**Background**

Riders who service their own motorcycles need to take the front wheel out at home or in a paddock. The product is a front-wheel paddock stand: a frame on wheels that one person rolls in from the front, and that lifts the bike by the undersides of its two fork legs. The rear of the bike is already on its own stand.

**Goals**

- Raise and hold 300 kg, shared by the two fork legs, without lasting bend.
- Lift the forks by at least 35 mm. Their undersides start about 300 mm above the floor.
- Need no more than 550 N from the user's hands for a usual front load of 125 kg.
- Stay up unattended. With 125 kg on it, an upward knock of 80 N at the hand grip must not release it.
- Adjust to the bike without tools.

**Constraints**

- Fork legs stand 180 to 250 mm apart, centre to centre. Each has a round recess underneath, 14 to 24 mm across and at least 15 mm deep.
- The front tyre is up to 130 mm wide and 600 mm in diameter, and must pass into the stand.
- Mass: 6.5 kg at most.
- It ships in a carton of 500 x 420 x 300 mm inside, and the buyer completes it with ordinary hand tools.
- Life: 1,000 lifts, rolling a few metres each time at walking pace, on concrete or asphalt, with rain, oil and brake cleaner about.
- Volume: 10,000 a year. Works cost: 30 euros at most, packed.
- The maker is a tube-bending and welding shop that also moulds plastics. It has no tooling to swage tube ends.

**Design reasoning**

**Lifting two forks with one pair of hands**

300 kg is 2.94 kN, or 1.47 kN a fork leg. The everyday 125 kg is 1.23 kN on both. Three moments matter: the start of the lift, when the hand works hardest; the rest position, which must hold itself; and the narrowest fork, where the supports reach furthest inward.

A screw jack under each fork leg would need little force, but the user would have to keep two jacks level. I choose one lever: two L-shaped side frames, joined by a looped handle, pivot on wheels at their bends. A cone on each upright enters a fork recess.

At rest the cone tips stand 352 mm above the floor. A 24 mm recess settles lower on the taper, at 339 mm, which still gives 39 mm of lift. The tips are at 300 mm when the handle is raised by 46 degrees. They then stand 183 mm behind the axles, and the grip 469 mm in front, so the hand presses straight down with 1,226 x 183 / 469 = about 480 N. The grip is 681 mm from the axles; at 550 mm the same sum gives about 595 N, which is too much. With the handle at 60 degrees the tips drop to 248 mm and roll in freely under the forks.

**Staying up without a latch**

With the cones straight above the axles, any knock would start the bike down. A latch would cure that, but it costs parts and must be released under load. Instead the cones come to rest 61 mm past the axles, toward the handle. The weight now presses the handle onto the floor, and it takes 1,226 x 61 / 681 = 110 N upward to start it back. Each floor pad carries 1,470 x 61 / 427 = about 210 N at the rating.

**Room for the tyre**

One long axle through both frames would be simple, but during the lift it would pass within 15 mm of a 600 mm tyre. Each frame therefore gets its own short axle, and only the handle ties the sides together, with a crossbar far out at its neck. The frames stand 344 mm apart: 255 for the widest cone setting, 27 for the cones and 62 for the sleeves that guide them.

**The frame**

At the rating the start of the lift takes 2,940 x 183 / 469 = about 1,150 N straight down. Some 790 N of it acts square to the handle, 396 N a leg. Where the brace meets the leg that is 396 x 530 = 210 Nm. Tube of 32 x 2 mm (1,331 mm³) sees 158 MPa. Loading the cones at the full rating from 60 degrees puts 208 MPa in the legs, and hand-worked lifting gear has to stand 1.5 times its rating. That makes 312 MPa. S235 would yield at 235, so the handle and side tubes are S355, at a little more per kilo. Tube of 25 x 2 mm would see 272 MPa at the start of the lift, and at 1.5 x 272 = 408 would yield even so. The brace, 19 x 1.2 mm, relieves the bend, whose wall is cut open for the axle carrier's saddle.

The tubes are draw-bent, at a radius of 80 mm except for the 100 mm grip loop, and MIG welded in jigs. Braces and crossbar are sawn and coped. The crossbar and each brace are vented into a neighbouring tube. Each upright's top is squeezed, because a round 32 mm tube mitred for the sleeve would be 37 mm long on a flat of 19; squeezed, the mitre is 18. The frames are powder coated.

**Splitting it for the carton**

In one piece the stand is 735 mm long, so each leg needs a joint. Swaging is out. A 2 mm sleeve outside the tube would hang only about 1 mm off the floor. An internal spigot costs no height: 27.8 mm across, turned from thick tube, plug-welded into the side frame and sliding 65 mm into the handle. It sees 396 x 423 = 168 Nm, or 82 MPa.

One M10 bolt crosses each joint. With the cones at 175 mm, the load rolls each side frame inward with 84 Nm. Held as a pin across the 30 mm tube, the bolt takes 2.8 kN at each wall, or 147 MPa in bearing on 1.91 mm. The bolt needs only 15 Nm, about 7.5 kN, to close the play, and the spigot's 7.9 mm wall backs the tube against that squeeze.

**Reaching 175 to 255 mm**

Each cone stands on a square shank that slides 40 mm in a square sleeve, so it cannot turn. The sleeve stands on its corner, which leaves a lower face toward the handle for a knob. The knob's M8 stud presses on the shank: 4 Nm gives about 2.5 kN.

A shank of glass-filled nylon alone would see about 85 MPa for hours, and would creep. I put a 16 mm square steel bar inside. At 175 mm the load splits into 1.04 kN square to each pair of faces. At the stud that makes 88 Nm one way and 26 Nm the other, and on 683 mm³ these add up to 167 MPa, or about 250 at 1.5 times the rating. S235 would yield, so the bar is S355 too. A 14 mm bar would reach 1.5 x 249 = 374 MPa and yield even so. The stud carries 4.2 kN, which is 128 MPa under its tip, so the nylon has windows that let it bear on steel.

A cold-headed pin is welded to the bar's end, both are zinc plated, and PA6-GF30 is moulded over them. The pin's tip stays bare, because the first touch falls there while the cone still leans.

A forgotten knob could let an adapter slide out of its sleeve and drop the bike, so each has a stop: a knurled M8 screw in the bar's outer end, turned in by hand once the shank is in. Its 30 mm head cannot enter the 21 mm sleeve. At 175 mm the nylon ends 3.5 mm inside the sleeve, so the bar runs on bare to the sleeve's end, where the head meets it. The bar is tapped before plating, and the mould closes round it short of the thread.

**Wheels and bought parts**

Two wheels flank each bend, so that the pair resists the inboard load. At the start of the lift a side carries 1,470 + 575 = about 2.05 kN. If one wheel took it all, the 10 mm axle would see about 290 MPa: too much for S235, but not for cold-drawn C45. The wheels are PA6-GF30 on plain bores. Ball bearings would cost money and gain little over a few metres at walking pace.

Knobs, stop screws, weld nuts, bolts, lock nuts, washers and circlips are standard. The floor pads are TPU clips.

**Order of assembly**

The crossbar is welded into the handle. Spigot, brace, carrier, sleeve and weld nut go on each side tube; the carrier's bore and the spigot's bolt hole are drilled after welding. After coating come pads, axles, wheels, washers and circlips. The buyer pushes the side frames into the handle, bolts them, slides in the adapters, fits their stops and tightens the knobs.

**Check against the brief**

- 300 kg: by calculation the frame tubes, spigots and adapter bars stay below about 170 MPa from the start of the lift, and the C45 axles below 300. Under 1.5 times the load from 60 degrees, the S355 legs see 312 MPa, against 355. The sleeve's 2 mm wall, which takes the stud's 4.2 kN at the weld nut, is still to be calculated. Welds, the bend at the axle carrier, wheels and nylon are to be tested. Raising that much takes 1,150 N, more than most users weigh. A handle long enough for one person would outgrow the carton, so I ask the buyer whether two people may press it down at the rating.
- Lift of 35 mm: met, 39 mm with the largest recess.
- Hand force of 550 N: 480 N before friction; to be tested with it.
- Holding against 80 N: met on a level floor, 110 N.
- Fork spacing and adjustment without tools: met, 175 to 255 mm by knob.
- Recesses of 14 to 24 mm: all seat on the taper, which runs from 12 to 27 mm, and the tip reaches 13.4 mm into the largest. How surely the leaning tip catches a 14 mm recess is to be tested.
- Tyre: met, with 153 mm between the cones at the 180 mm setting, and the crossbar over 500 mm from them against the tyre's radius of 300.
- Mass: met, 5.8 kg.
- Carton: met. The handle is 438 x 376 x 61 mm, and the side frames, 363 x 338 x 103 each, stack on it to 267 mm.
- Hand tools: met, two 17 mm spanners.
- 1,000 lifts, rolling on concrete and asphalt, weather, oil and cleaners: to be tested.
- Cost: not costed. Plain bores, no latch, and one main tube size serve it, but the 30 euros, packed, must be worked out before release.
- 10,000 a year: not shown; the bending, welding and moulding times must be set against the shop's capacity.

Some weak spots stay open. From 60 degrees the hands add 1,470 x 242 / 336 = 1,060 N a side, so 1.5 times the load puts 3.8 kN on an axle and about 540 MPa in it. That is close to the yield of cold-drawn C45, so the proof load must show that the axles stay straight; otherwise they must grow to 12 mm, which brings it down to about 310 MPa. The joint bolt's thread lies in the handle's inboard wall and may bed in; I estimate under 5 mm of movement at the cone if the joint is slack. That is to be measured under the proof load, and if the wall beds, the bolt needs a longer plain shank. At the narrowest setting a window crosses the sleeve's mouth, so narrow nylon lands bear there and may bed by an estimated 0.2 mm. With its knob three turns loose and its stop screw out, an adapter pulls right out: handy for changing it, but the user must put the screw back and tighten the knob. Forgetting both could drop the bike, so either the screw must be made captive or the buyer must agree to a warning on the stand; that choice is still to be made. The bare steel tip can mark a recess's rim while the cone leans; whether that is allowed is a question for the buyer, and if not, the tip needs a softer cap.

design.py (build123d, millimetres) builds the pieces and their assembly, and ends with product, the parts list, where each made piece names the folder of its shop programs. Its other words: bodies: what moves as one, the first standing still; joins: how the copies of a body hold; joints: a tree, each at 0 in the pose drawn; after: joints that move first; holds_by: the pair that keeps a setting, or hand, or load; stops: copies that meet at the end of a range; rolls: how it runs on the floor; order: each copy with the way it comes from, and how far; show: about six seconds of the product at work; comes_out: pulls right out; along: threaded on before the wire is fixed; carries: the load of its use; yearly: how many are made in a year; spec: the ratings, loads, sizes and flows of such a product.

FILE: design.py
"""Front-wheel paddock stand for motorcycles. The axles lie along x at y = 0; the handle points to +y."""
from math import cos, pi, radians, sin, sqrt, tan

from build123d import *


# Tubes
TUBE_D = 32
TUBE_WALL = 2
BEND_R = 80  # the knees, and the handle's shoulders and neck
STRUT_D = 19  # braces and crossbar
STRUT_WALL = 1.2
VENT_D = 4  # lets the air out of a strut while it is welded
TRACK = 344  # between the side frames

# Wheel
WHEEL_D = 75.5
WHEEL_W = 23
TREAD_R = 2
RIM_BORE = 65.5
STEP_BORE, STEP_W = 64.5, 12  # inside the rim, beside the web
HUB_D = 20
HUB_L = 27
HUB_BORE = 10.2
WEB_T = 3
WEB_R = 0.75
RIBS, RIB_T, RIB_H = 3, 2, 3  # at the hub; they run out at the rim
DRAFT = 1  # degrees
BORE_DRAFT = 0.55

# Axle
AXLE_D = 10
AXLE_L = 103
AXLE_CHAMFER = 0.5
CARRIER_D = 20
CARRIER_L = 36
CARRIER_BORE = 10.2
SADDLE = 5  # depth of the carrier's seat in the knee
FLOAT = 0.3  # at each end of a hub
WASHER_BORE, WASHER_D, WASHER_T = 10.5, 20, 2  # ISO 7089 M10
GROOVE_D, GROOVE_W = 9.6, 1.1  # for a DIN 471 circlip 10 x 1
CLIP_T, CLIP_BACK, CLIP_LUG, CLIP_LUG_W, CLIP_GAP, CLIP_EYE = 1, 1.8, 3.3, 3, 2.4, 1.5

# Floor pad
PAD_T = 3  # as drawn outside the tube; sprung open on it, the pad stands 1 further out
PAD_L = 28
PAD_WRAP = 260  # degrees
PAD_GRIP = 2  # its bore is so much under the tube
PIP_D, PIP_L, BARB_D, BARB_TIP_D, BARB_L = 6, 3.5, 7.2, 4.5, 3.5  # buttons into a hole under the handle

# Side frame
SEAM_Y = 257  # the end of the leg
LEAN = 14  # of the upright, toward the handle
UPRIGHT_L = 202  # from the knee to the sleeve
FLARE_L = 24
BRACE_Y = 151  # where the brace meets the leg
BRACE_ANGLE = 55

# Knock-down joint: the bolt, in close holes, pins the side frame against rolling; at 15 Nm it only closes the socket's play,
# and the spigot's thick wall keeps it from crushing the tubes
SEAM_GAP = 3
SOCKET_D = 28.18  # both tubes' ends are sized with a 1 7/64 inch cutter
SPIGOT_D, SPIGOT_BORE, SPIGOT_LEAD = 27.8, 12, 1.5
SPIGOT_L, SPIGOT_IN = 130, 62  # whole length, and length in the side tube
PLUG_D, PLUGS_AT = 10, (15, 47)  # holes under the leg for the spigot's plug welds, from the leg's end
BOLT_Y = 282
BOLT_D, BOLT_PITCH, BOLT_L, BOLT_THREAD = 10, 1.5, 50, 26
BOLT_HOLE = 10.1
BOLT_AF, BOLT_HEAD, NUT_H, NUT_COLLAR = 17, 6.4, 6.5, 3.5  # DIN 931 and DIN 985

# Handle
SHOULDER_Y = 371  # the legs turn inward
NECK_Y = 483  # they run parallel again, and rise
LOOP_R = 100
LOOP_STRAIGHT = 100
LOOP_RISE = 7  # degrees
CROSSBAR_AT = 42  # from the neck
VENT_TILT = 15  # degrees; the crossbar's vent lies inside its end, and is drilled from under the opposite leg

# Sleeve and knob
SLEEVE_W, SLEEVE_R, SLEEVE_L = 25, 3, 62
SLEEVE_WALL = 2
SLEEVE_SHIFT = 2  # centres the sleeve's face on the slanted top of the upright
WELD_NUT_AF, WELD_NUT_H, PILOT_D, PILOT_H, PILOT_HOLE = 14, 6.5, 10.4, 0.9, 10.5  # DIN 929 M8 and its hole
KNOB_D, KNOB_H, KNOB_LOBES, KNOB_HUB_D, KNOB_HUB_H = 40, 26, 7, 14, 13  # DIN 6336
STUD_D, STUD_PITCH, STUD_L, STUD_CHAMFER, ANCHOR_D, ANCHOR_L = 8, 1.25, 16, 0.75, 9, 15

# Adapter: cone, nose and square shank are one moulding over a steel core, a bar with a pin welded on its end
SPACING = 240  # between the cones, as set
SPACING_MIN = 175
SHANK_W, SHANK_R = 20, 2
SHANK_L = 112  # from the cone's axis to the tail
CONE_D, CONE_TIP_D, CONE_H, CONE_SKIRT = 27, 12, 27, 14  # heights from the shank's axis
NOSE_R = 12
NOTCH_AT, NOTCH_W, NOTCH_DEPTH = 95, 2.4, 7  # the mould holds the bar from above in this notch,
PRINT_D, PRINT_DROP = 2.5, 6  # and from below by two pins
SKIN = 2  # round the bar
WINDOW_W = 9  # the stud bears on the steel bar through a window; both lower faces have one, so that an adapter fits either side
BAR_R = 0.5
TIP_D, TIP_H, TIP_CHAMFER = 10, 3, 0.5  # the pin's bare end
PIN_D, PIN_NECK, PIN_BELT, PIN_FOOT, PIN_FOOT_D = 19, 22, -2.5, -9, 6  # it follows the cone and the nose
PIN_AF = 17  # a hexagon: the bar butts on one flat, and the next two form the weld's grooves
STOP_D, STOP_H, STOP_L, STOP_HOLE_L = 30, 6, 16, 22  # DIN 653 M8, and the tapped hole for it in the bar's outer end


def way(angle):
    """Unit vector in a side frame's plane, so many degrees up from +y."""
    return Vector(0, cos(radians(angle)), sin(radians(angle)))


# Places in a side frame
AXLE = Vector(0, 0, WHEEL_D / 2)
LEG_Z = TUBE_D / 2 + PAD_T
KNEE_Z = LEG_Z + BEND_R
KNEE = Vector(0, sqrt((BEND_R + (TUBE_D + CARRIER_D) / 2 - SADDLE) ** 2 - (KNEE_Z - AXLE.Z) ** 2), KNEE_Z)
UP = way(90 - LEAN)
KNEE_END = KNEE + way(180 - LEAN) * BEND_R
TOP = KNEE_END + UP * UPRIGHT_L
TO_SLEEVE, TO_KNOB = way(45), way(-45)  # the sleeve stands on its corner
SLEEVE = TOP + TO_SLEEVE * SLEEVE_W / 2 + TO_KNOB * SLEEVE_SHIFT
BAR = SLEEVE - TO_KNOB * ((SLEEVE_W - SHANK_W) / 2 - SLEEVE_WALL)  # the stud presses it on the far wall
BRACE_FOOT = Vector(0, BRACE_Y, LEG_Z)
BRACE_WAY = way(180 - BRACE_ANGLE)
BRACE_L = (BRACE_FOOT - KNEE_END).dot(way(-LEAN)) / -BRACE_WAY.dot(way(-LEAN))  # between the tubes' axes
BRACE_COPES = [(0, BRACE_ANGLE), (BRACE_L, BRACE_ANGLE - LEAN + 90)]  # place along it, and angle of the tube met
BRACE_VENT = BRACE_FOOT + BRACE_WAY * (BRACE_L + TUBE_D / 2 / BRACE_WAY.dot(way(-LEAN)))  # in the upright
SPIGOT = Vector(0, SEAM_Y - SPIGOT_IN + SPIGOT_L / 2, LEG_Z)  # its middle
PLUGS = [Vector(0, SEAM_Y - back, LEG_Z - TUBE_D / 2) for back in PLUGS_AT]
WHEEL_X = CARRIER_L / 2 + FLOAT + HUB_L / 2
WASHER_X = WHEEL_X + HUB_L / 2 + FLOAT
GROOVE_X = WASHER_X + WASHER_T

# A tube's end that is pressed shut is so wide, and round again after so long
FLAT_W, FLAT_RUN = pi * (TUBE_D - TUBE_WALL) / 2 + TUBE_WALL, 1.2 * TUBE_D

# The corners of the handle's right half
RISE = way(LOOP_RISE)
NECK = Vector(LOOP_R, NECK_Y, LEG_Z)
HANDLE_PATH = [Vector(TRACK / 2, SEAM_Y + SEAM_GAP, LEG_Z), Vector(TRACK / 2, SHOULDER_Y, LEG_Z), NECK, NECK + RISE * LOOP_STRAIGHT]
CROSSBAR = Vector(0, NECK_Y, LEG_Z) + RISE * CROSSBAR_AT
VENT_WAY = Vector(1, 0, 0).rotate(Axis((0, 0, 0), RISE), -VENT_TILT)  # square to the tube
CROSSBAR_VENT = NECK + RISE * CROSSBAR_AT - VENT_WAY * TUBE_D / 2
APEX = Vector(0, NECK_Y, LEG_Z) + RISE * (LOOP_STRAIGHT + LOOP_R)
PAD = (HANDLE_PATH[1] + NECK) / 2

BAR_W = SHANK_W - 2 * SKIN
BAR_END = (TRACK + SLEEVE_L - SPACING_MIN) / 2  # from the cone's axis; here the stop screw's head meets the sleeve at the narrowest setting
RIDGE = (SHANK_W / 2 - SHANK_R) * sqrt(2) + SHANK_R  # from the shank's axis
WINDOW_FROM, WINDOW_TO = (SLEEVE_L + CONE_D - WINDOW_W) / 2, (TRACK - SPACING_MIN + WINDOW_W) / 2  # from the cone's axis

SLOPE, BORE_SLOPE = tan(radians(DRAFT)), tan(radians(BORE_DRAFT))
SIDES = (-1, 1)  # copy 1 is on the left, copy 2 on the right
ON_BASE = (Align.CENTER, Align.CENTER, Align.MIN)
HANGING = (Align.CENTER, Align.CENTER, Align.MAX)


def left(point):
    return Vector(-point.X, point.Y, point.Z)


def ring(d, wall):
    with BuildSketch() as section:
        Circle(d / 2)
        Circle(d / 2 - wall, mode=Mode.SUBTRACT)
    return section.sketch


def flare(inset):
    """The upright's top, from round to nearly shut; inset: 0 for its outside, the wall for its inside."""
    r, shut = TUBE_D / 2 - inset, 0.8
    corner = r * (1 - shut)
    with BuildPart() as body:
        with BuildSketch():
            RectangleRounded(2 * r + 0.05, 2 * r + 0.05, r - 0.1)
        with BuildSketch(Plane.XY.offset(FLAT_RUN * shut)):
            RectangleRounded(2 * corner + (FLAT_W - 2 * inset) * shut, 2 * corner + 2 * (TUBE_WALL - inset) * shut + 0.1, corner)
        loft(ruled=True)
    return body.part


def make_handle():
    with BuildPart() as handle:
        with BuildLine():
            FilletPolyline(HANDLE_PATH, radius=BEND_R)
            ThreePointArc(HANDLE_PATH[-1], APEX, left(HANDLE_PATH[-1]))
            FilletPolyline([left(p) for p in reversed(HANDLE_PATH)], radius=BEND_R)
        with BuildSketch(Plane(HANDLE_PATH[0], z_dir=(0, 1, 0))):
            add(ring(TUBE_D, TUBE_WALL))
        sweep()
        with Locations(*(Plane(end, z_dir=(0, 1, 0)) for end in (HANDLE_PATH[0], left(HANDLE_PATH[0])))):
            Cylinder(SOCKET_D / 2, SPIGOT_L - SPIGOT_IN, align=ON_BASE, mode=Mode.SUBTRACT)
        with Locations(Plane((0, BOLT_Y, LEG_Z), z_dir=(1, 0, 0))):
            Cylinder(BOLT_HOLE / 2, 2 * TRACK, mode=Mode.SUBTRACT)
        with Locations(Plane(CROSSBAR_VENT, z_dir=VENT_WAY)):
            Cylinder(VENT_D / 2, TUBE_D / 2, mode=Mode.SUBTRACT)
        with Locations(PAD, left(PAD)):
            Cylinder(PIP_D / 2, TUBE_D, align=HANGING, mode=Mode.SUBTRACT)
    return handle.part


def make_crossbar():
    with BuildPart() as crossbar:
        with BuildSketch(Plane.YZ):
            add(ring(STRUT_D, STRUT_WALL))
        extrude(amount=LOOP_R, both=True)
        with GridLocations(2 * LOOP_R, 0, 2, 1):
            Cylinder(TUBE_D / 2, TUBE_D, mode=Mode.SUBTRACT)  # copes
    return crossbar.part


def make_side_tube():
    leg_end, knee_start = Vector(0, SEAM_Y, LEG_Z), Vector(0, KNEE.Y, LEG_Z)
    round_end = Plane(TOP - UP * FLARE_L, x_dir=(1, 0, 0), z_dir=UP)
    with BuildPart() as tube:
        with BuildLine():
            Line(leg_end, knee_start)
            TangentArc(knee_start, KNEE_END, tangent=(0, -1, 0))
            Line(KNEE_END, round_end.origin)
        with BuildSketch(Plane(leg_end, z_dir=(0, -1, 0))):
            add(ring(TUBE_D, TUBE_WALL))
        sweep()
        with Locations(round_end):
            add(flare(0) - flare(TUBE_WALL))
        split(bisect_by=Plane(TOP, z_dir=TO_SLEEVE), keep=Keep.BOTTOM)  # the sleeve lies on this mitre
        with Locations(Plane(AXLE, z_dir=(1, 0, 0))):
            Cylinder(CARRIER_D / 2, CARRIER_L, mode=Mode.SUBTRACT)
        with Locations(Plane(BRACE_VENT, z_dir=way(-LEAN))):
            Cylinder(VENT_D / 2, TUBE_D / 2, mode=Mode.SUBTRACT)
        with Locations(Plane(leg_end, z_dir=(0, -1, 0))):
            Cylinder(SOCKET_D / 2, SPIGOT_IN + SEAM_GAP, align=ON_BASE, mode=Mode.SUBTRACT)
        with Locations(*PLUGS):
            Cylinder(PLUG_D / 2, TUBE_D / 2, mode=Mode.SUBTRACT)
    return tube.part


def make_brace():
    with BuildPart() as brace:
        with BuildSketch(Plane.YZ):
            add(ring(STRUT_D, STRUT_WALL))
        extrude(amount=BRACE_L)
        for x, angle in BRACE_COPES:
            with Locations((x, 0, 0)):
                Cylinder(TUBE_D / 2, 3 * TUBE_D, rotation=(0, 90 - angle, 0), mode=Mode.SUBTRACT)
    return brace.part


def make_spigot():
    with BuildPart() as spigot:
        Cylinder(SPIGOT_D / 2, SPIGOT_L)
        chamfer(spigot.edges().filter_by(GeomType.CIRCLE), SPIGOT_LEAD)
        Hole(SPIGOT_BORE / 2)
        with Locations((0, 0, BOLT_Y - SPIGOT.Y)):
            Cylinder(BOLT_HOLE / 2, TUBE_D, rotation=(0, 90, 0), mode=Mode.SUBTRACT)
    return spigot.part


def make_carrier():
    with BuildPart() as carrier:
        Cylinder(CARRIER_D / 2, CARRIER_L)
        Hole(CARRIER_BORE / 2)
    return carrier.part


def make_axle():
    with BuildPart() as axle:
        Cylinder(AXLE_D / 2, AXLE_L)
        chamfer(axle.edges().filter_by(GeomType.CIRCLE), AXLE_CHAMFER)
        with BuildSketch(Plane.XY.offset(GROOVE_X), Plane.YX.offset(GROOVE_X)):
            add(ring(AXLE_D, (AXLE_D - GROOVE_D) / 2))
        extrude(amount=GROOVE_W, mode=Mode.SUBTRACT)
    return axle.part


def make_wheel():
    side, step, hub, web = WHEEL_W / 2, STEP_W / 2, HUB_L / 2, WEB_T / 2
    with BuildPart() as wheel:
        with BuildSketch(Plane.XZ) as half:
            Polygon((HUB_BORE / 2, 0), (WHEEL_D / 2, 0), (WHEEL_D / 2 - side * SLOPE, side), (RIM_BORE / 2, side),
                    (RIM_BORE / 2 - (side - step) * SLOPE, step), (STEP_BORE / 2, step), (STEP_BORE / 2 - (step - web) * SLOPE, web),
                    (HUB_D / 2, web), (HUB_D / 2 - (hub - web) * SLOPE, hub), (HUB_BORE / 2 + hub * BORE_SLOPE, hub), align=None)
            fillet(half.vertices().group_by(Axis.Y)[1], WEB_R)
            fillet(half.vertices().group_by(Axis.Y)[-2].sort_by(Axis.X)[-1], TREAD_R)
        revolve(axis=Axis.Z)
        with BuildSketch(*(Plane.XZ.rotated((0, 0, 360 * k / RIBS)) for k in range(RIBS))):
            Polygon((HUB_D / 2 - 1, web), (STEP_BORE / 2, web), (HUB_D / 2 - 1, web + RIB_H), align=None)
        extrude(amount=RIB_T / 2, both=True)
        mirror(about=Plane.XY)
    return wheel.part


def make_sleeve():
    with BuildPart() as sleeve:
        with BuildSketch(Plane.YZ):
            RectangleRounded(SLEEVE_W, SLEEVE_W, SLEEVE_R)
            offset(amount=-SLEEVE_WALL, mode=Mode.SUBTRACT)
        extrude(amount=SLEEVE_L / 2, both=True)
        Cylinder(PILOT_HOLE / 2, SLEEVE_W, align=ON_BASE, mode=Mode.SUBTRACT)
    return sleeve.part


def make_adapter_bar():
    with BuildPart() as bar:
        with BuildSketch(Plane.YZ.offset(PIN_AF / 2)):
            RectangleRounded(BAR_W, BAR_W, BAR_R, rotation=45)
        extrude(amount=BAR_END - PIN_AF / 2)
        with Locations((BAR_END, 0, 0)):
            Cylinder(STUD_D / 2, 2 * STOP_HOLE_L, rotation=(0, 90, 0), mode=Mode.SUBTRACT)
    return bar.part


def make_core_pin():
    top = CONE_H + TIP_H
    with BuildPart() as pin:
        with BuildSketch(Plane.XZ) as half:
            Polygon((0, PIN_FOOT), (PIN_FOOT_D / 2, PIN_FOOT), (PIN_D / 2, PIN_BELT), (PIN_D / 2, CONE_SKIRT),
                    (TIP_D / 2, PIN_NECK), (TIP_D / 2, top), (0, top), align=None)
            chamfer(half.vertices().group_by(Axis.Y)[-1].sort_by(Axis.X)[-1], TIP_CHAMFER)
        revolve(axis=Axis.Z)
        with BuildSketch():
            RegularPolygon(PIN_AF / 2, 6, major_radius=False, rotation=30)
        extrude(amount=top, both=True, mode=Mode.INTERSECT)
    return pin.part


def make_cone():
    with BuildPart() as cone:
        with BuildSketch(Plane.XZ) as half:
            Polygon((0, -CONE_D / 2), (CONE_D / 2, -CONE_D / 2), (CONE_D / 2, CONE_SKIRT), (CONE_TIP_D / 2, CONE_H), (0, CONE_H), align=None)
            fillet(half.vertices().group_by(Axis.Y)[0].sort_by(Axis.X)[-1], NOSE_R)
        revolve(axis=Axis.Z)
        with BuildSketch(Plane.YZ):
            RectangleRounded(SHANK_W, SHANK_W, SHANK_R, rotation=45)
        extrude(amount=SHANK_L)
        with BuildSketch(Plane.YZ):  # the shank's lower faces run on under the nose
            with Locations((0, (2 * CONE_H - SHANK_W / 2) * sqrt(2))):
                RectangleRounded(4 * CONE_H, 4 * CONE_H, SHANK_R, rotation=45)
        extrude(amount=SHANK_L, both=True, mode=Mode.INTERSECT)
        for side in SIDES:  # draft on the tail
            split(bisect_by=Plane((SHANK_L, 0, 0), z_dir=(1, side * SLOPE, 0)), keep=Keep.BOTTOM)
        with Locations((NOTCH_AT, 0, RIDGE - NOTCH_DEPTH)):
            Box(NOTCH_W, CONE_D, SHANK_W, align=ON_BASE, mode=Mode.SUBTRACT)
        with Locations((NOTCH_AT, 0, -PRINT_DROP)):
            Cylinder(PRINT_D / 2, CONE_D, rotation=(90, 0, 0), mode=Mode.SUBTRACT)
        with BuildSketch(Plane.YZ.offset(WINDOW_FROM)):  # windows; their upper walls lie along the mould's pull
            edge = WINDOW_W / 2
            Polygon((BAR_W / 2, -edge), (SHANK_W / 2, -edge), (SHANK_W / 2, edge - STUD_CHAMFER + SKIN), (BAR_W / 2, edge - STUD_CHAMFER), align=None, rotation=-45)
            mirror(about=Plane.YZ)
        extrude(amount=WINDOW_TO - WINDOW_FROM, mode=Mode.SUBTRACT)
        with Locations((BAR_END, 0, 0)):  # no nylon gets into the bar's tapped hole
            Cylinder(BAR_W / 2 - 1, 2 * (STOP_HOLE_L + 1), rotation=(0, 90, 0), mode=Mode.SUBTRACT)
        add([make_adapter_bar(), make_core_pin()], mode=Mode.SUBTRACT)
    return cone.part


def make_floor_pad():
    with BuildPart() as pad:
        with BuildSketch() as section:
            Circle(TUBE_D / 2 + PAD_T)
            Circle((TUBE_D - PAD_GRIP) / 2, mode=Mode.SUBTRACT)
            x, y = TUBE_D * sin(radians(PAD_WRAP / 2)), -TUBE_D * cos(radians(PAD_WRAP / 2))
            Polygon((0, 0), (x, y), (-x, y), align=None, mode=Mode.SUBTRACT)  # mouth
            fillet(section.vertices().group_by(Axis.Y)[-1], PAD_T / 3)
        extrude(amount=PAD_L / 2, taper=DRAFT)
        mirror(about=Plane.XY)
        with BuildSketch():
            with Locations((0, -TUBE_D / 2)):
                Polygon((0, 0), (PIP_D / 2, 0), (PIP_D / 2, PIP_L), (BARB_D / 2, PIP_L), (BARB_TIP_D / 2, PIP_L + BARB_L), (0, PIP_L + BARB_L), align=None)
        revolve(axis=Axis.Y)
    return pad.part


# Bought parts

def hexagon(af, height):
    with BuildPart() as prism:
        with BuildSketch():
            RegularPolygon(af / 2, 6, major_radius=False)
        extrude(amount=height)
        with BuildSketch(Plane.XZ) as turned:
            Rectangle(0.6 * af, height, align=Align.MIN)
            chamfer(turned.vertices().group_by(Axis.X)[-1], 0.08 * af)
        revolve(axis=Axis.Z, mode=Mode.INTERSECT)
    return prism.part


def make_bolt():
    with BuildPart() as bolt:
        Cylinder(BOLT_D / 2, BOLT_L, align=HANGING)
        chamfer(bolt.edges().sort_by(Axis.Z)[0], 0.6)
        add(hexagon(BOLT_AF, BOLT_HEAD))
    return bolt.part


def make_weld_nut():
    with BuildPart() as nut:
        add(hexagon(WELD_NUT_AF, WELD_NUT_H))
        Cylinder(PILOT_D / 2, PILOT_H, align=HANGING)
        Hole(STUD_D / 2)
    return nut.part


def make_lock_nut():
    with BuildPart() as nut:
        add(hexagon(BOLT_AF, NUT_H))
        Cylinder(BOLT_AF / 2 - 0.5, NUT_H + NUT_COLLAR, align=ON_BASE)
        fillet(nut.edges().group_by(Axis.Z)[-1], NUT_COLLAR / 2)
        Hole(BOLT_D / 2)
    return nut.part


def make_washer():
    with BuildPart() as washer:
        Cylinder(WASHER_D / 2, WASHER_T, align=ON_BASE)
        Hole(WASHER_BORE / 2)
    return washer.part


def make_circlip():
    inner, across = GROOVE_D / 2, (CLIP_GAP + CLIP_LUG_W) / 2
    with BuildPart() as clip:
        with BuildSketch():
            with Locations((0, 0.2 * CLIP_BACK)):
                Circle(inner + 0.8 * CLIP_BACK)
            Rectangle(CLIP_GAP + 2 * CLIP_LUG_W, AXLE_D, align=(Align.CENTER, Align.MAX))  # lugs
            Circle(inner + CLIP_LUG, mode=Mode.INTERSECT)
            Circle(inner, mode=Mode.SUBTRACT)
            Rectangle(CLIP_GAP, AXLE_D, align=(Align.CENTER, Align.MAX), mode=Mode.SUBTRACT)
            with Locations((0, -sqrt((inner + CLIP_LUG - CLIP_EYE) ** 2 - across**2))), GridLocations(2 * across, 0, 2, 1):
                Circle(CLIP_EYE / 2, mode=Mode.SUBTRACT)
        extrude(amount=CLIP_T)
    return clip.part


def make_knob():
    with BuildPart() as knob:
        with BuildSketch(Plane.XY.offset(KNOB_HUB_H)) as star:
            Circle(KNOB_D / 2)
            with PolarLocations(KNOB_D * 0.56, KNOB_LOBES):
                Circle(KNOB_D * 0.15, mode=Mode.SUBTRACT)
            fillet(star.vertices(), KNOB_D * 0.06)
        extrude(amount=KNOB_H - KNOB_HUB_H)
        with Locations((0, 0, KNOB_H - KNOB_D * 0.9)):
            Sphere(KNOB_D * 0.9, mode=Mode.INTERSECT)  # domed top
        fillet(knob.faces().sort_by(Axis.Z)[-1].edges(), KNOB_D * 0.03)
        Cylinder(KNOB_HUB_D / 2, KNOB_HUB_H, align=ON_BASE)
        Cylinder(ANCHOR_D / 2, ANCHOR_L, align=ON_BASE, mode=Mode.SUBTRACT)
    return knob.part

def make_knob_stud():
    with BuildPart() as stud:
        Cylinder(ANCHOR_D / 2, ANCHOR_L, align=ON_BASE)
        Cylinder(STUD_D / 2, STUD_L, align=HANGING)
        chamfer(stud.edges().sort_by(Axis.Z)[0], STUD_CHAMFER)
    return stud.part


def make_stop_screw():
    with BuildPart() as screw:
        Cylinder(STOP_D / 2, STOP_H, align=ON_BASE)
        Cylinder(STUD_D / 2, STOP_L, align=HANGING)
        chamfer(screw.edges().sort_by(Axis.Z)[0], STUD_CHAMFER)
    return screw.part

if __name__ == "__main__":
    side_tube, brace, spigot, carrier, sleeve = make_side_tube(), make_brace(), make_spigot(), make_carrier(), make_sleeve()
    axle, wheel, circlip, pad = make_axle(), make_wheel(), make_circlip(), make_floor_pad()
    bar, pin, cone, knob, stud = make_adapter_bar(), make_core_pin(), make_cone(), make_knob(), make_knob_stud()
    bolt, nut, washer, weld_nut, stop = make_bolt(), make_lock_nut(), make_washer(), make_weld_nut(), make_stop_screw()

    frames = [Pos(s * TRACK / 2, 0, 0) for s in SIDES]
    axle_ends = [f * Plane(AXLE, x_dir=(0, s, 0), z_dir=(s, 0, 0)).location for f in frames for s in SIDES]
    bolt_axes = [f * Plane((0, BOLT_Y, LEG_Z), x_dir=(0, 0, 1), z_dir=(-s, 0, 0)).location for f, s in zip(frames, SIDES)]
    sleeves = [f * Plane(SLEEVE, x_dir=(1, 0, 0), z_dir=TO_KNOB).location for f in frames]
    knobs = [f * Plane(BAR + TO_KNOB * (BAR_W / 2 + STUD_L), x_dir=(1, 0, 0), z_dir=TO_KNOB).location for f in frames]
    adapters = [Pos(s * SPACING / 2, BAR.Y, BAR.Z) * Rot(0, 0, 90 - 90 * s) for s in SIDES]
    slant = NECK - HANDLE_PATH[1]
    pads = [Plane(middle, x_dir=Vector(0, 0, 1).cross(along), z_dir=along).location for middle, along in ((left(PAD), left(slant)), (PAD, slant))]

    assembly = Compound(children=[
        Location() * make_handle(),  # Handle-1
        Plane(CROSSBAR, x_dir=(1, 0, 0), z_dir=RISE).location * make_crossbar(),  # Crossbar-1
        *[place * pad for place in pads],  # Floor pad
        *[f * side_tube for f in frames],  # Side tube
        *[f * Plane(BRACE_FOOT, x_dir=BRACE_WAY, z_dir=way(270 - BRACE_ANGLE)).location * brace for f in frames],  # Brace
        *[f * Plane(SPIGOT, x_dir=(1, 0, 0), z_dir=(0, 1, 0)).location * spigot for f in frames],  # Spigot
        *[place * carrier for place in axle_ends[::2]],  # Axle carrier
        *[place * sleeve for place in sleeves],  # Sleeve
        *[place * Pos(0, 0, SLEEVE_W / 2) * weld_nut for place in sleeves],  # Weld nut
        *[place * axle for place in axle_ends[::2]],  # Axle
        *[place * Pos(0, 0, WHEEL_X) * wheel for place in axle_ends],  # Wheel
        *[place * Pos(0, 0, WASHER_X) * washer for place in axle_ends],  # Wheel washer
        *[place * Pos(0, 0, GROOVE_X + GROOVE_W - CLIP_T) * circlip for place in axle_ends],  # Circlip
        *[place * Rot(180, 0, 0) * Pos(0, 0, TUBE_D / 2) * bolt for place in bolt_axes],  # Joint bolt
        *[place * Pos(0, 0, TUBE_D / 2) * washer for place in bolt_axes],  # Joint washer
        *[place * Pos(0, 0, TUBE_D / 2 + WASHER_T) * nut for place in bolt_axes],  # Lock nut
        *[place * knob for place in knobs],  # Knob
        *[place * stud for place in knobs],  # Knob stud
        *[place * bar for place in adapters],  # Adapter bar
        *[place * pin for place in adapters],  # Core pin
        *[place * cone for place in adapters],  # Cone
        *[place * Pos(BAR_END, 0, 0) * Rot(0, 90, 0) * stop for place in adapters],  # Stop screw
    ])


def at(point, x=0):
    return [x, point.Y, point.Z]


def put(*copies, side, travel):
    return {"put": list(copies), "from": list(side), "travel": travel}


def side_frame_steps(n):
    """Welds side frame n, then fits its axle and wheels."""
    steps = [
        {"put": [f"Side tube-{n}"]},
        put(f"Spigot-{n}", side=(0, 1, 0), travel=80),
        put(f"Brace-{n}", side=way(45 - LEAN / 2), travel=200),
        put(f"Axle carrier-{n}", side=(AXLE - KNEE).normalized(), travel=50),
        put(f"Sleeve-{n}", side=TO_SLEEVE, travel=50),
        put(f"Weld nut-{n}", side=TO_KNOB, travel=20),  # after the sleeve, whose seam it would shade
        put(f"Axle-{n}", side=(1, 0, 0), travel=100)]
    for k, s in zip((2 * n - 1, 2 * n), SIDES):
        steps += [put(f"{name}-{k}", side=(s, 0, 0), travel=50) for name in ("Wheel", "Wheel washer", "Circlip")]
    return steps


def adapter_steps(n):
    """Welds the core of adapter n, and moulds the cone over it."""
    return [{"put": [f"Adapter bar-{n}"]}, *(put(f"{name}-{n}", side=(0, 0, 1), travel=50) for name in ("Core pin", "Cone"))]


FRAME_STEEL = {"material": "mild steel S235", "finish": "black paint"}
KNOB_NAME = "star knob 40, M8x16 stud"
TRAVEL_OUT = (TRACK - SLEEVE_L - CONE_D - SPACING) / 2
TRAVEL_IN = (SPACING - SPACING_MIN) / 2
LIFT = 60  # the handle is raised so far to roll the empty cones under the fork
PICK_UP = 46  # here they take the weight, and raise it by 50
TIPPED = 105  # tipped right over, the tops of the uprights meet the floor
LOOSE = 3 * 360  # the stud has left its window, and the adapter is free
KNOB_OFF = 10 * 360  # it has left its nut
ON_FRAME = ("Floor pad", "Side tube", "Brace", "Spigot", "Axle carrier", "Sleeve", "Weld nut", "Joint bolt", "Joint washer", "Lock nut")
NUMBERED = list(enumerate(SIDES, 1))
WHEELS = list(enumerate((s * TRACK / 2 + t * WHEEL_X for s in SIDES for t in SIDES), 1))

product = {
    "name": "Motorcycle front paddock stand",
    "yearly": 10000,
    "pieces": {
        "Handle": {"folder": "handle", **FRAME_STEEL, "material": "steel S355"},
        "Crossbar": {"folder": "crossbar", **FRAME_STEEL},
        "Side tube": {"folder": "side_tube", **FRAME_STEEL, "material": "steel S355"},
        "Brace": {"folder": "brace", **FRAME_STEEL},
        "Spigot": {"folder": "spigot", **FRAME_STEEL},
        "Axle carrier": {"folder": "axle_carrier", **FRAME_STEEL},
        "Sleeve": {"folder": "sleeve", **FRAME_STEEL},
        "Axle": {"folder": "axle", "material": "steel C45", "finish": "blackened steel"},  # cold-drawn bar with black-passivated zinc
        "Adapter bar": {"folder": "adapter_bar", "material": "steel S355", "finish": "zinc steel",
                        "threads": [{"male": False, "d": STUD_D, "pitch": STUD_PITCH, "from": [BAR_END, 0, 0], "to": [BAR_END - STOP_L - 1, 0, 0]}]},
        "Stop screw": {"bought": "flat knurled screw DIN 653 M8x16", "material": "zinc steel", "finish": "zinc steel", "grams": 37,
                       "threads": [{"male": True, "d": STUD_D, "pitch": STUD_PITCH, "from": [0, 0, 0], "to": [0, 0, -STOP_L]}]},
        "Core pin": {"folder": "core_pin", "material": "cold-heading steel C10C", "finish": "zinc steel"},
        "Cone": {"folder": "cone", "material": "PA6-GF30", "finish": "#202020 plastic"},
        "Wheel": {"folder": "wheel", "material": "PA6-GF30", "finish": "black plastic"},
        "Floor pad": {"folder": "floor_pad", "material": "TPU", "finish": "black plastic"},
        "Knob": {"bought": KNOB_NAME, "material": "pa6, glass-filled", "finish": "black plastic", "grams": 16.5},
        "Knob stud": {"bought": KNOB_NAME, "material": "zinc steel", "finish": "zinc steel", "grams": 12.3,
                      "threads": [{"male": True, "d": STUD_D, "pitch": STUD_PITCH, "from": [0, 0, 0], "to": [0, 0, -STUD_L]}]},
        "Weld nut": {"bought": "hexagon weld nut DIN 929 M8, unplated", "material": "mild steel", "finish": "black paint", "grams": 6,
                     "threads": [{"male": False, "d": STUD_D, "pitch": STUD_PITCH, "from": [0, 0, -PILOT_H], "to": [0, 0, WELD_NUT_H]}]},  # plugged for the frame's coat
        "Circlip": {"bought": "shaft circlip DIN 471 10 x 1, groove 9.6 x 1.1", "material": "spring steel", "finish": "blackened spring steel", "grams": 0.43},
        "Wheel washer": {"bought": "ISO7089 M10"},
        "Joint bolt": {"bought": "hexagon bolt DIN 931 M10x50, class 8.8", "material": "zinc steel", "finish": "zinc steel", "grams": 41,
                       "threads": [{"male": True, "d": BOLT_D, "pitch": BOLT_PITCH, "from": [0, 0, -BOLT_L], "to": [0, 0, BOLT_THREAD - BOLT_L]}]},
        "Joint washer": {"bought": "ISO7089 M10"},
        "Lock nut": {"bought": "nylon-insert lock nut DIN 985 M10", "material": "zinc steel", "finish": "zinc steel", "grams": 10,
                     "threads": [{"male": False, "d": BOLT_D, "pitch": BOLT_PITCH, "from": [0, 0, 0], "to": [0, 0, NUT_H]}]},
    },
    "bodies": {  # nothing is fixed: both axles lie loose in their carriers, and axle 1 is taken as standing still
        **{f"axle {n}": [f"Axle-{n}", *(f"{name}-{k}" for name in ("Wheel washer", "Circlip") for k in (2 * n - 1, 2 * n))] for n, s in NUMBERED},
        "frame": ["Handle-1", "Crossbar-1", *(f"{name}-{n}" for name in ON_FRAME for n, s in NUMBERED)],
        **{f"wheel {k}": [f"Wheel-{k}"] for k, x in WHEELS},
        **{f"knob {n}": [f"Knob-{n}", f"Knob stud-{n}"] for n, s in NUMBERED},
        **{f"adapter {n}": [f"{name}-{n}" for name in ("Adapter bar", "Core pin", "Cone", "Stop screw")] for n, s in NUMBERED},
    },
    "joins": [  # MIG fillets, and two plug welds to a spigot; their beads are not drawn
        ["Crossbar-1", "Handle-1", "weld"],
        *([f"{name}-{n}", f"Side tube-{n}", "weld"] for n, s in NUMBERED for name in ("Spigot", "Brace", "Axle carrier", "Sleeve")),
        *([f"Weld nut-{n}", f"Sleeve-{n}", "weld"] for n, s in NUMBERED),
        *([f"Core pin-{n}", f"Adapter bar-{n}", "weld"] for n, s in NUMBERED),
        *([f"Cone-{n}", f"{name}-{n}", "overmould"] for n, s in NUMBERED for name in ("Adapter bar", "Core pin")),
        *([f"Floor pad-{n}", "Handle-1", "snap"] for n, s in NUMBERED),
        *([f"Circlip-{k}", f"Axle-{(k + 1) // 2}", "snap"] for k, x in WHEELS),
    ],
    "joints": [
        # At 0 the cones are past the axles, so the load holds the pads on the floor.
        {"name": "lift", "type": "hinge", "on": "axle 1", "moves": "frame", "at": at(AXLE, -TRACK / 2), "axis": [1, 0, 0], "range": [0, TIPPED], "holds_by": "hand"},
        {"name": "axle 2", "type": "hinge", "on": "frame", "moves": "axle 2", "at": at(AXLE, TRACK / 2), "axis": [1, 0, 0]},
        *({"name": f"wheel {k}", "type": "hinge", "on": f"axle {(k + 1) // 2}", "moves": f"wheel {k}", "at": at(AXLE, x), "axis": [1, 0, 0]} for k, x in WHEELS),
        *({"name": f"knob {n}", "type": "screw", "on": "frame", "moves": f"knob {n}", "at": at(SLEEVE, s * TRACK / 2), "axis": list(TO_KNOB),
           "pitch": STUD_PITCH, "range": [0, KNOB_OFF], "comes_out": True} for n, s in NUMBERED),
        # The cones slide from 175 to 255 apart; only with its stop screw out does an adapter pull right out.
        *({"name": f"width {n}", "type": "slide", "on": "frame", "moves": f"adapter {n}", "at": at(BAR, s * TRACK / 2), "axis": [-s, 0, 0],
           "range": [-TRAVEL_OUT, TRAVEL_IN], "after": {f"knob {n}": LOOSE},
           "holds_by": [f"Knob stud-{n}", f"Adapter bar-{n}"]} for n, s in NUMBERED),
    ],
    "stops": [
        *({"joint": f"width {n}", "at": -TRAVEL_OUT, "between": [f"Cone-{n}", f"Sleeve-{n}"]} for n, s in NUMBERED),
        *({"joint": f"width {n}", "at": TRAVEL_IN, "between": [f"Stop screw-{n}", f"Sleeve-{n}"]} for n, s in NUMBERED),
        *({"joint": f"knob {n}", "at": 0, "between": [f"Knob stud-{n}", f"Adapter bar-{n}"]} for n, s in NUMBERED),
    ],
    "rolls": {"along": [0, -1, 0], "wheels": [[f"wheel {k}", f"Wheel-{k}"] for k, x in WHEELS]},
    "order": [
        {"put": ["Handle-1"]},
        {"put": ["Crossbar-1"], "path": [list(RISE * -100), [0, 0, 100]]},
        put("Floor pad-1", "Floor pad-2", side=(0, 0, -1), travel=50),
        *(step for n, s in NUMBERED for step in (
            {"group": f"side frame {n}", "steps": side_frame_steps(n)},
            put(f"@side frame {n}", side=(0, -1, 0), travel=90),
            put(f"Joint bolt-{n}", side=(s, 0, 0), travel=60),
            put(f"Joint washer-{n}", side=(-s, 0, 0), travel=30),
            put(f"Lock nut-{n}", side=(-s, 0, 0), travel=30),
            {"group": f"adapter {n}", "steps": adapter_steps(n)},
            put(f"@adapter {n}", side=(-s, 0, 0), travel=100),
            put(f"Stop screw-{n}", side=(s, 0, 0), travel=30),
            put(f"Knob-{n}", f"Knob stud-{n}", side=TO_KNOB, travel=30))),
    ],
    "show": [
        {"move": {"knob 1": LOOSE, "knob 2": LOOSE}, "seconds": 0.7},
        {"move": {"width 1": TRAVEL_IN, "width 2": TRAVEL_IN}, "seconds": 1},
        {"move": {"knob 1": 0, "knob 2": 0}, "seconds": 0.7},
        {"move": {"lift": LIFT}, "seconds": 1.3},
        {"move": {"roll": 150}, "seconds": 1},
        {"move": {"lift": PICK_UP}, "seconds": 0.4},
        {"move": {"lift": 0}, "seconds": 1.3},
    ],
    "carries": [{"on": ["Cone-1", "Cone-2"], "newtons": 2940}],
    "spec": {"size": [480, 720, 365], "grams": 5800,
             "loads": [*({"on": f"Cone-{n}", "newtons": 1470, "way": [0, 0, -1]} for n, s in NUMBERED),
                       {"on": "Handle-1", "newtons": 500, "way": [0, 0, -1], "at": list(APEX)}]},
}
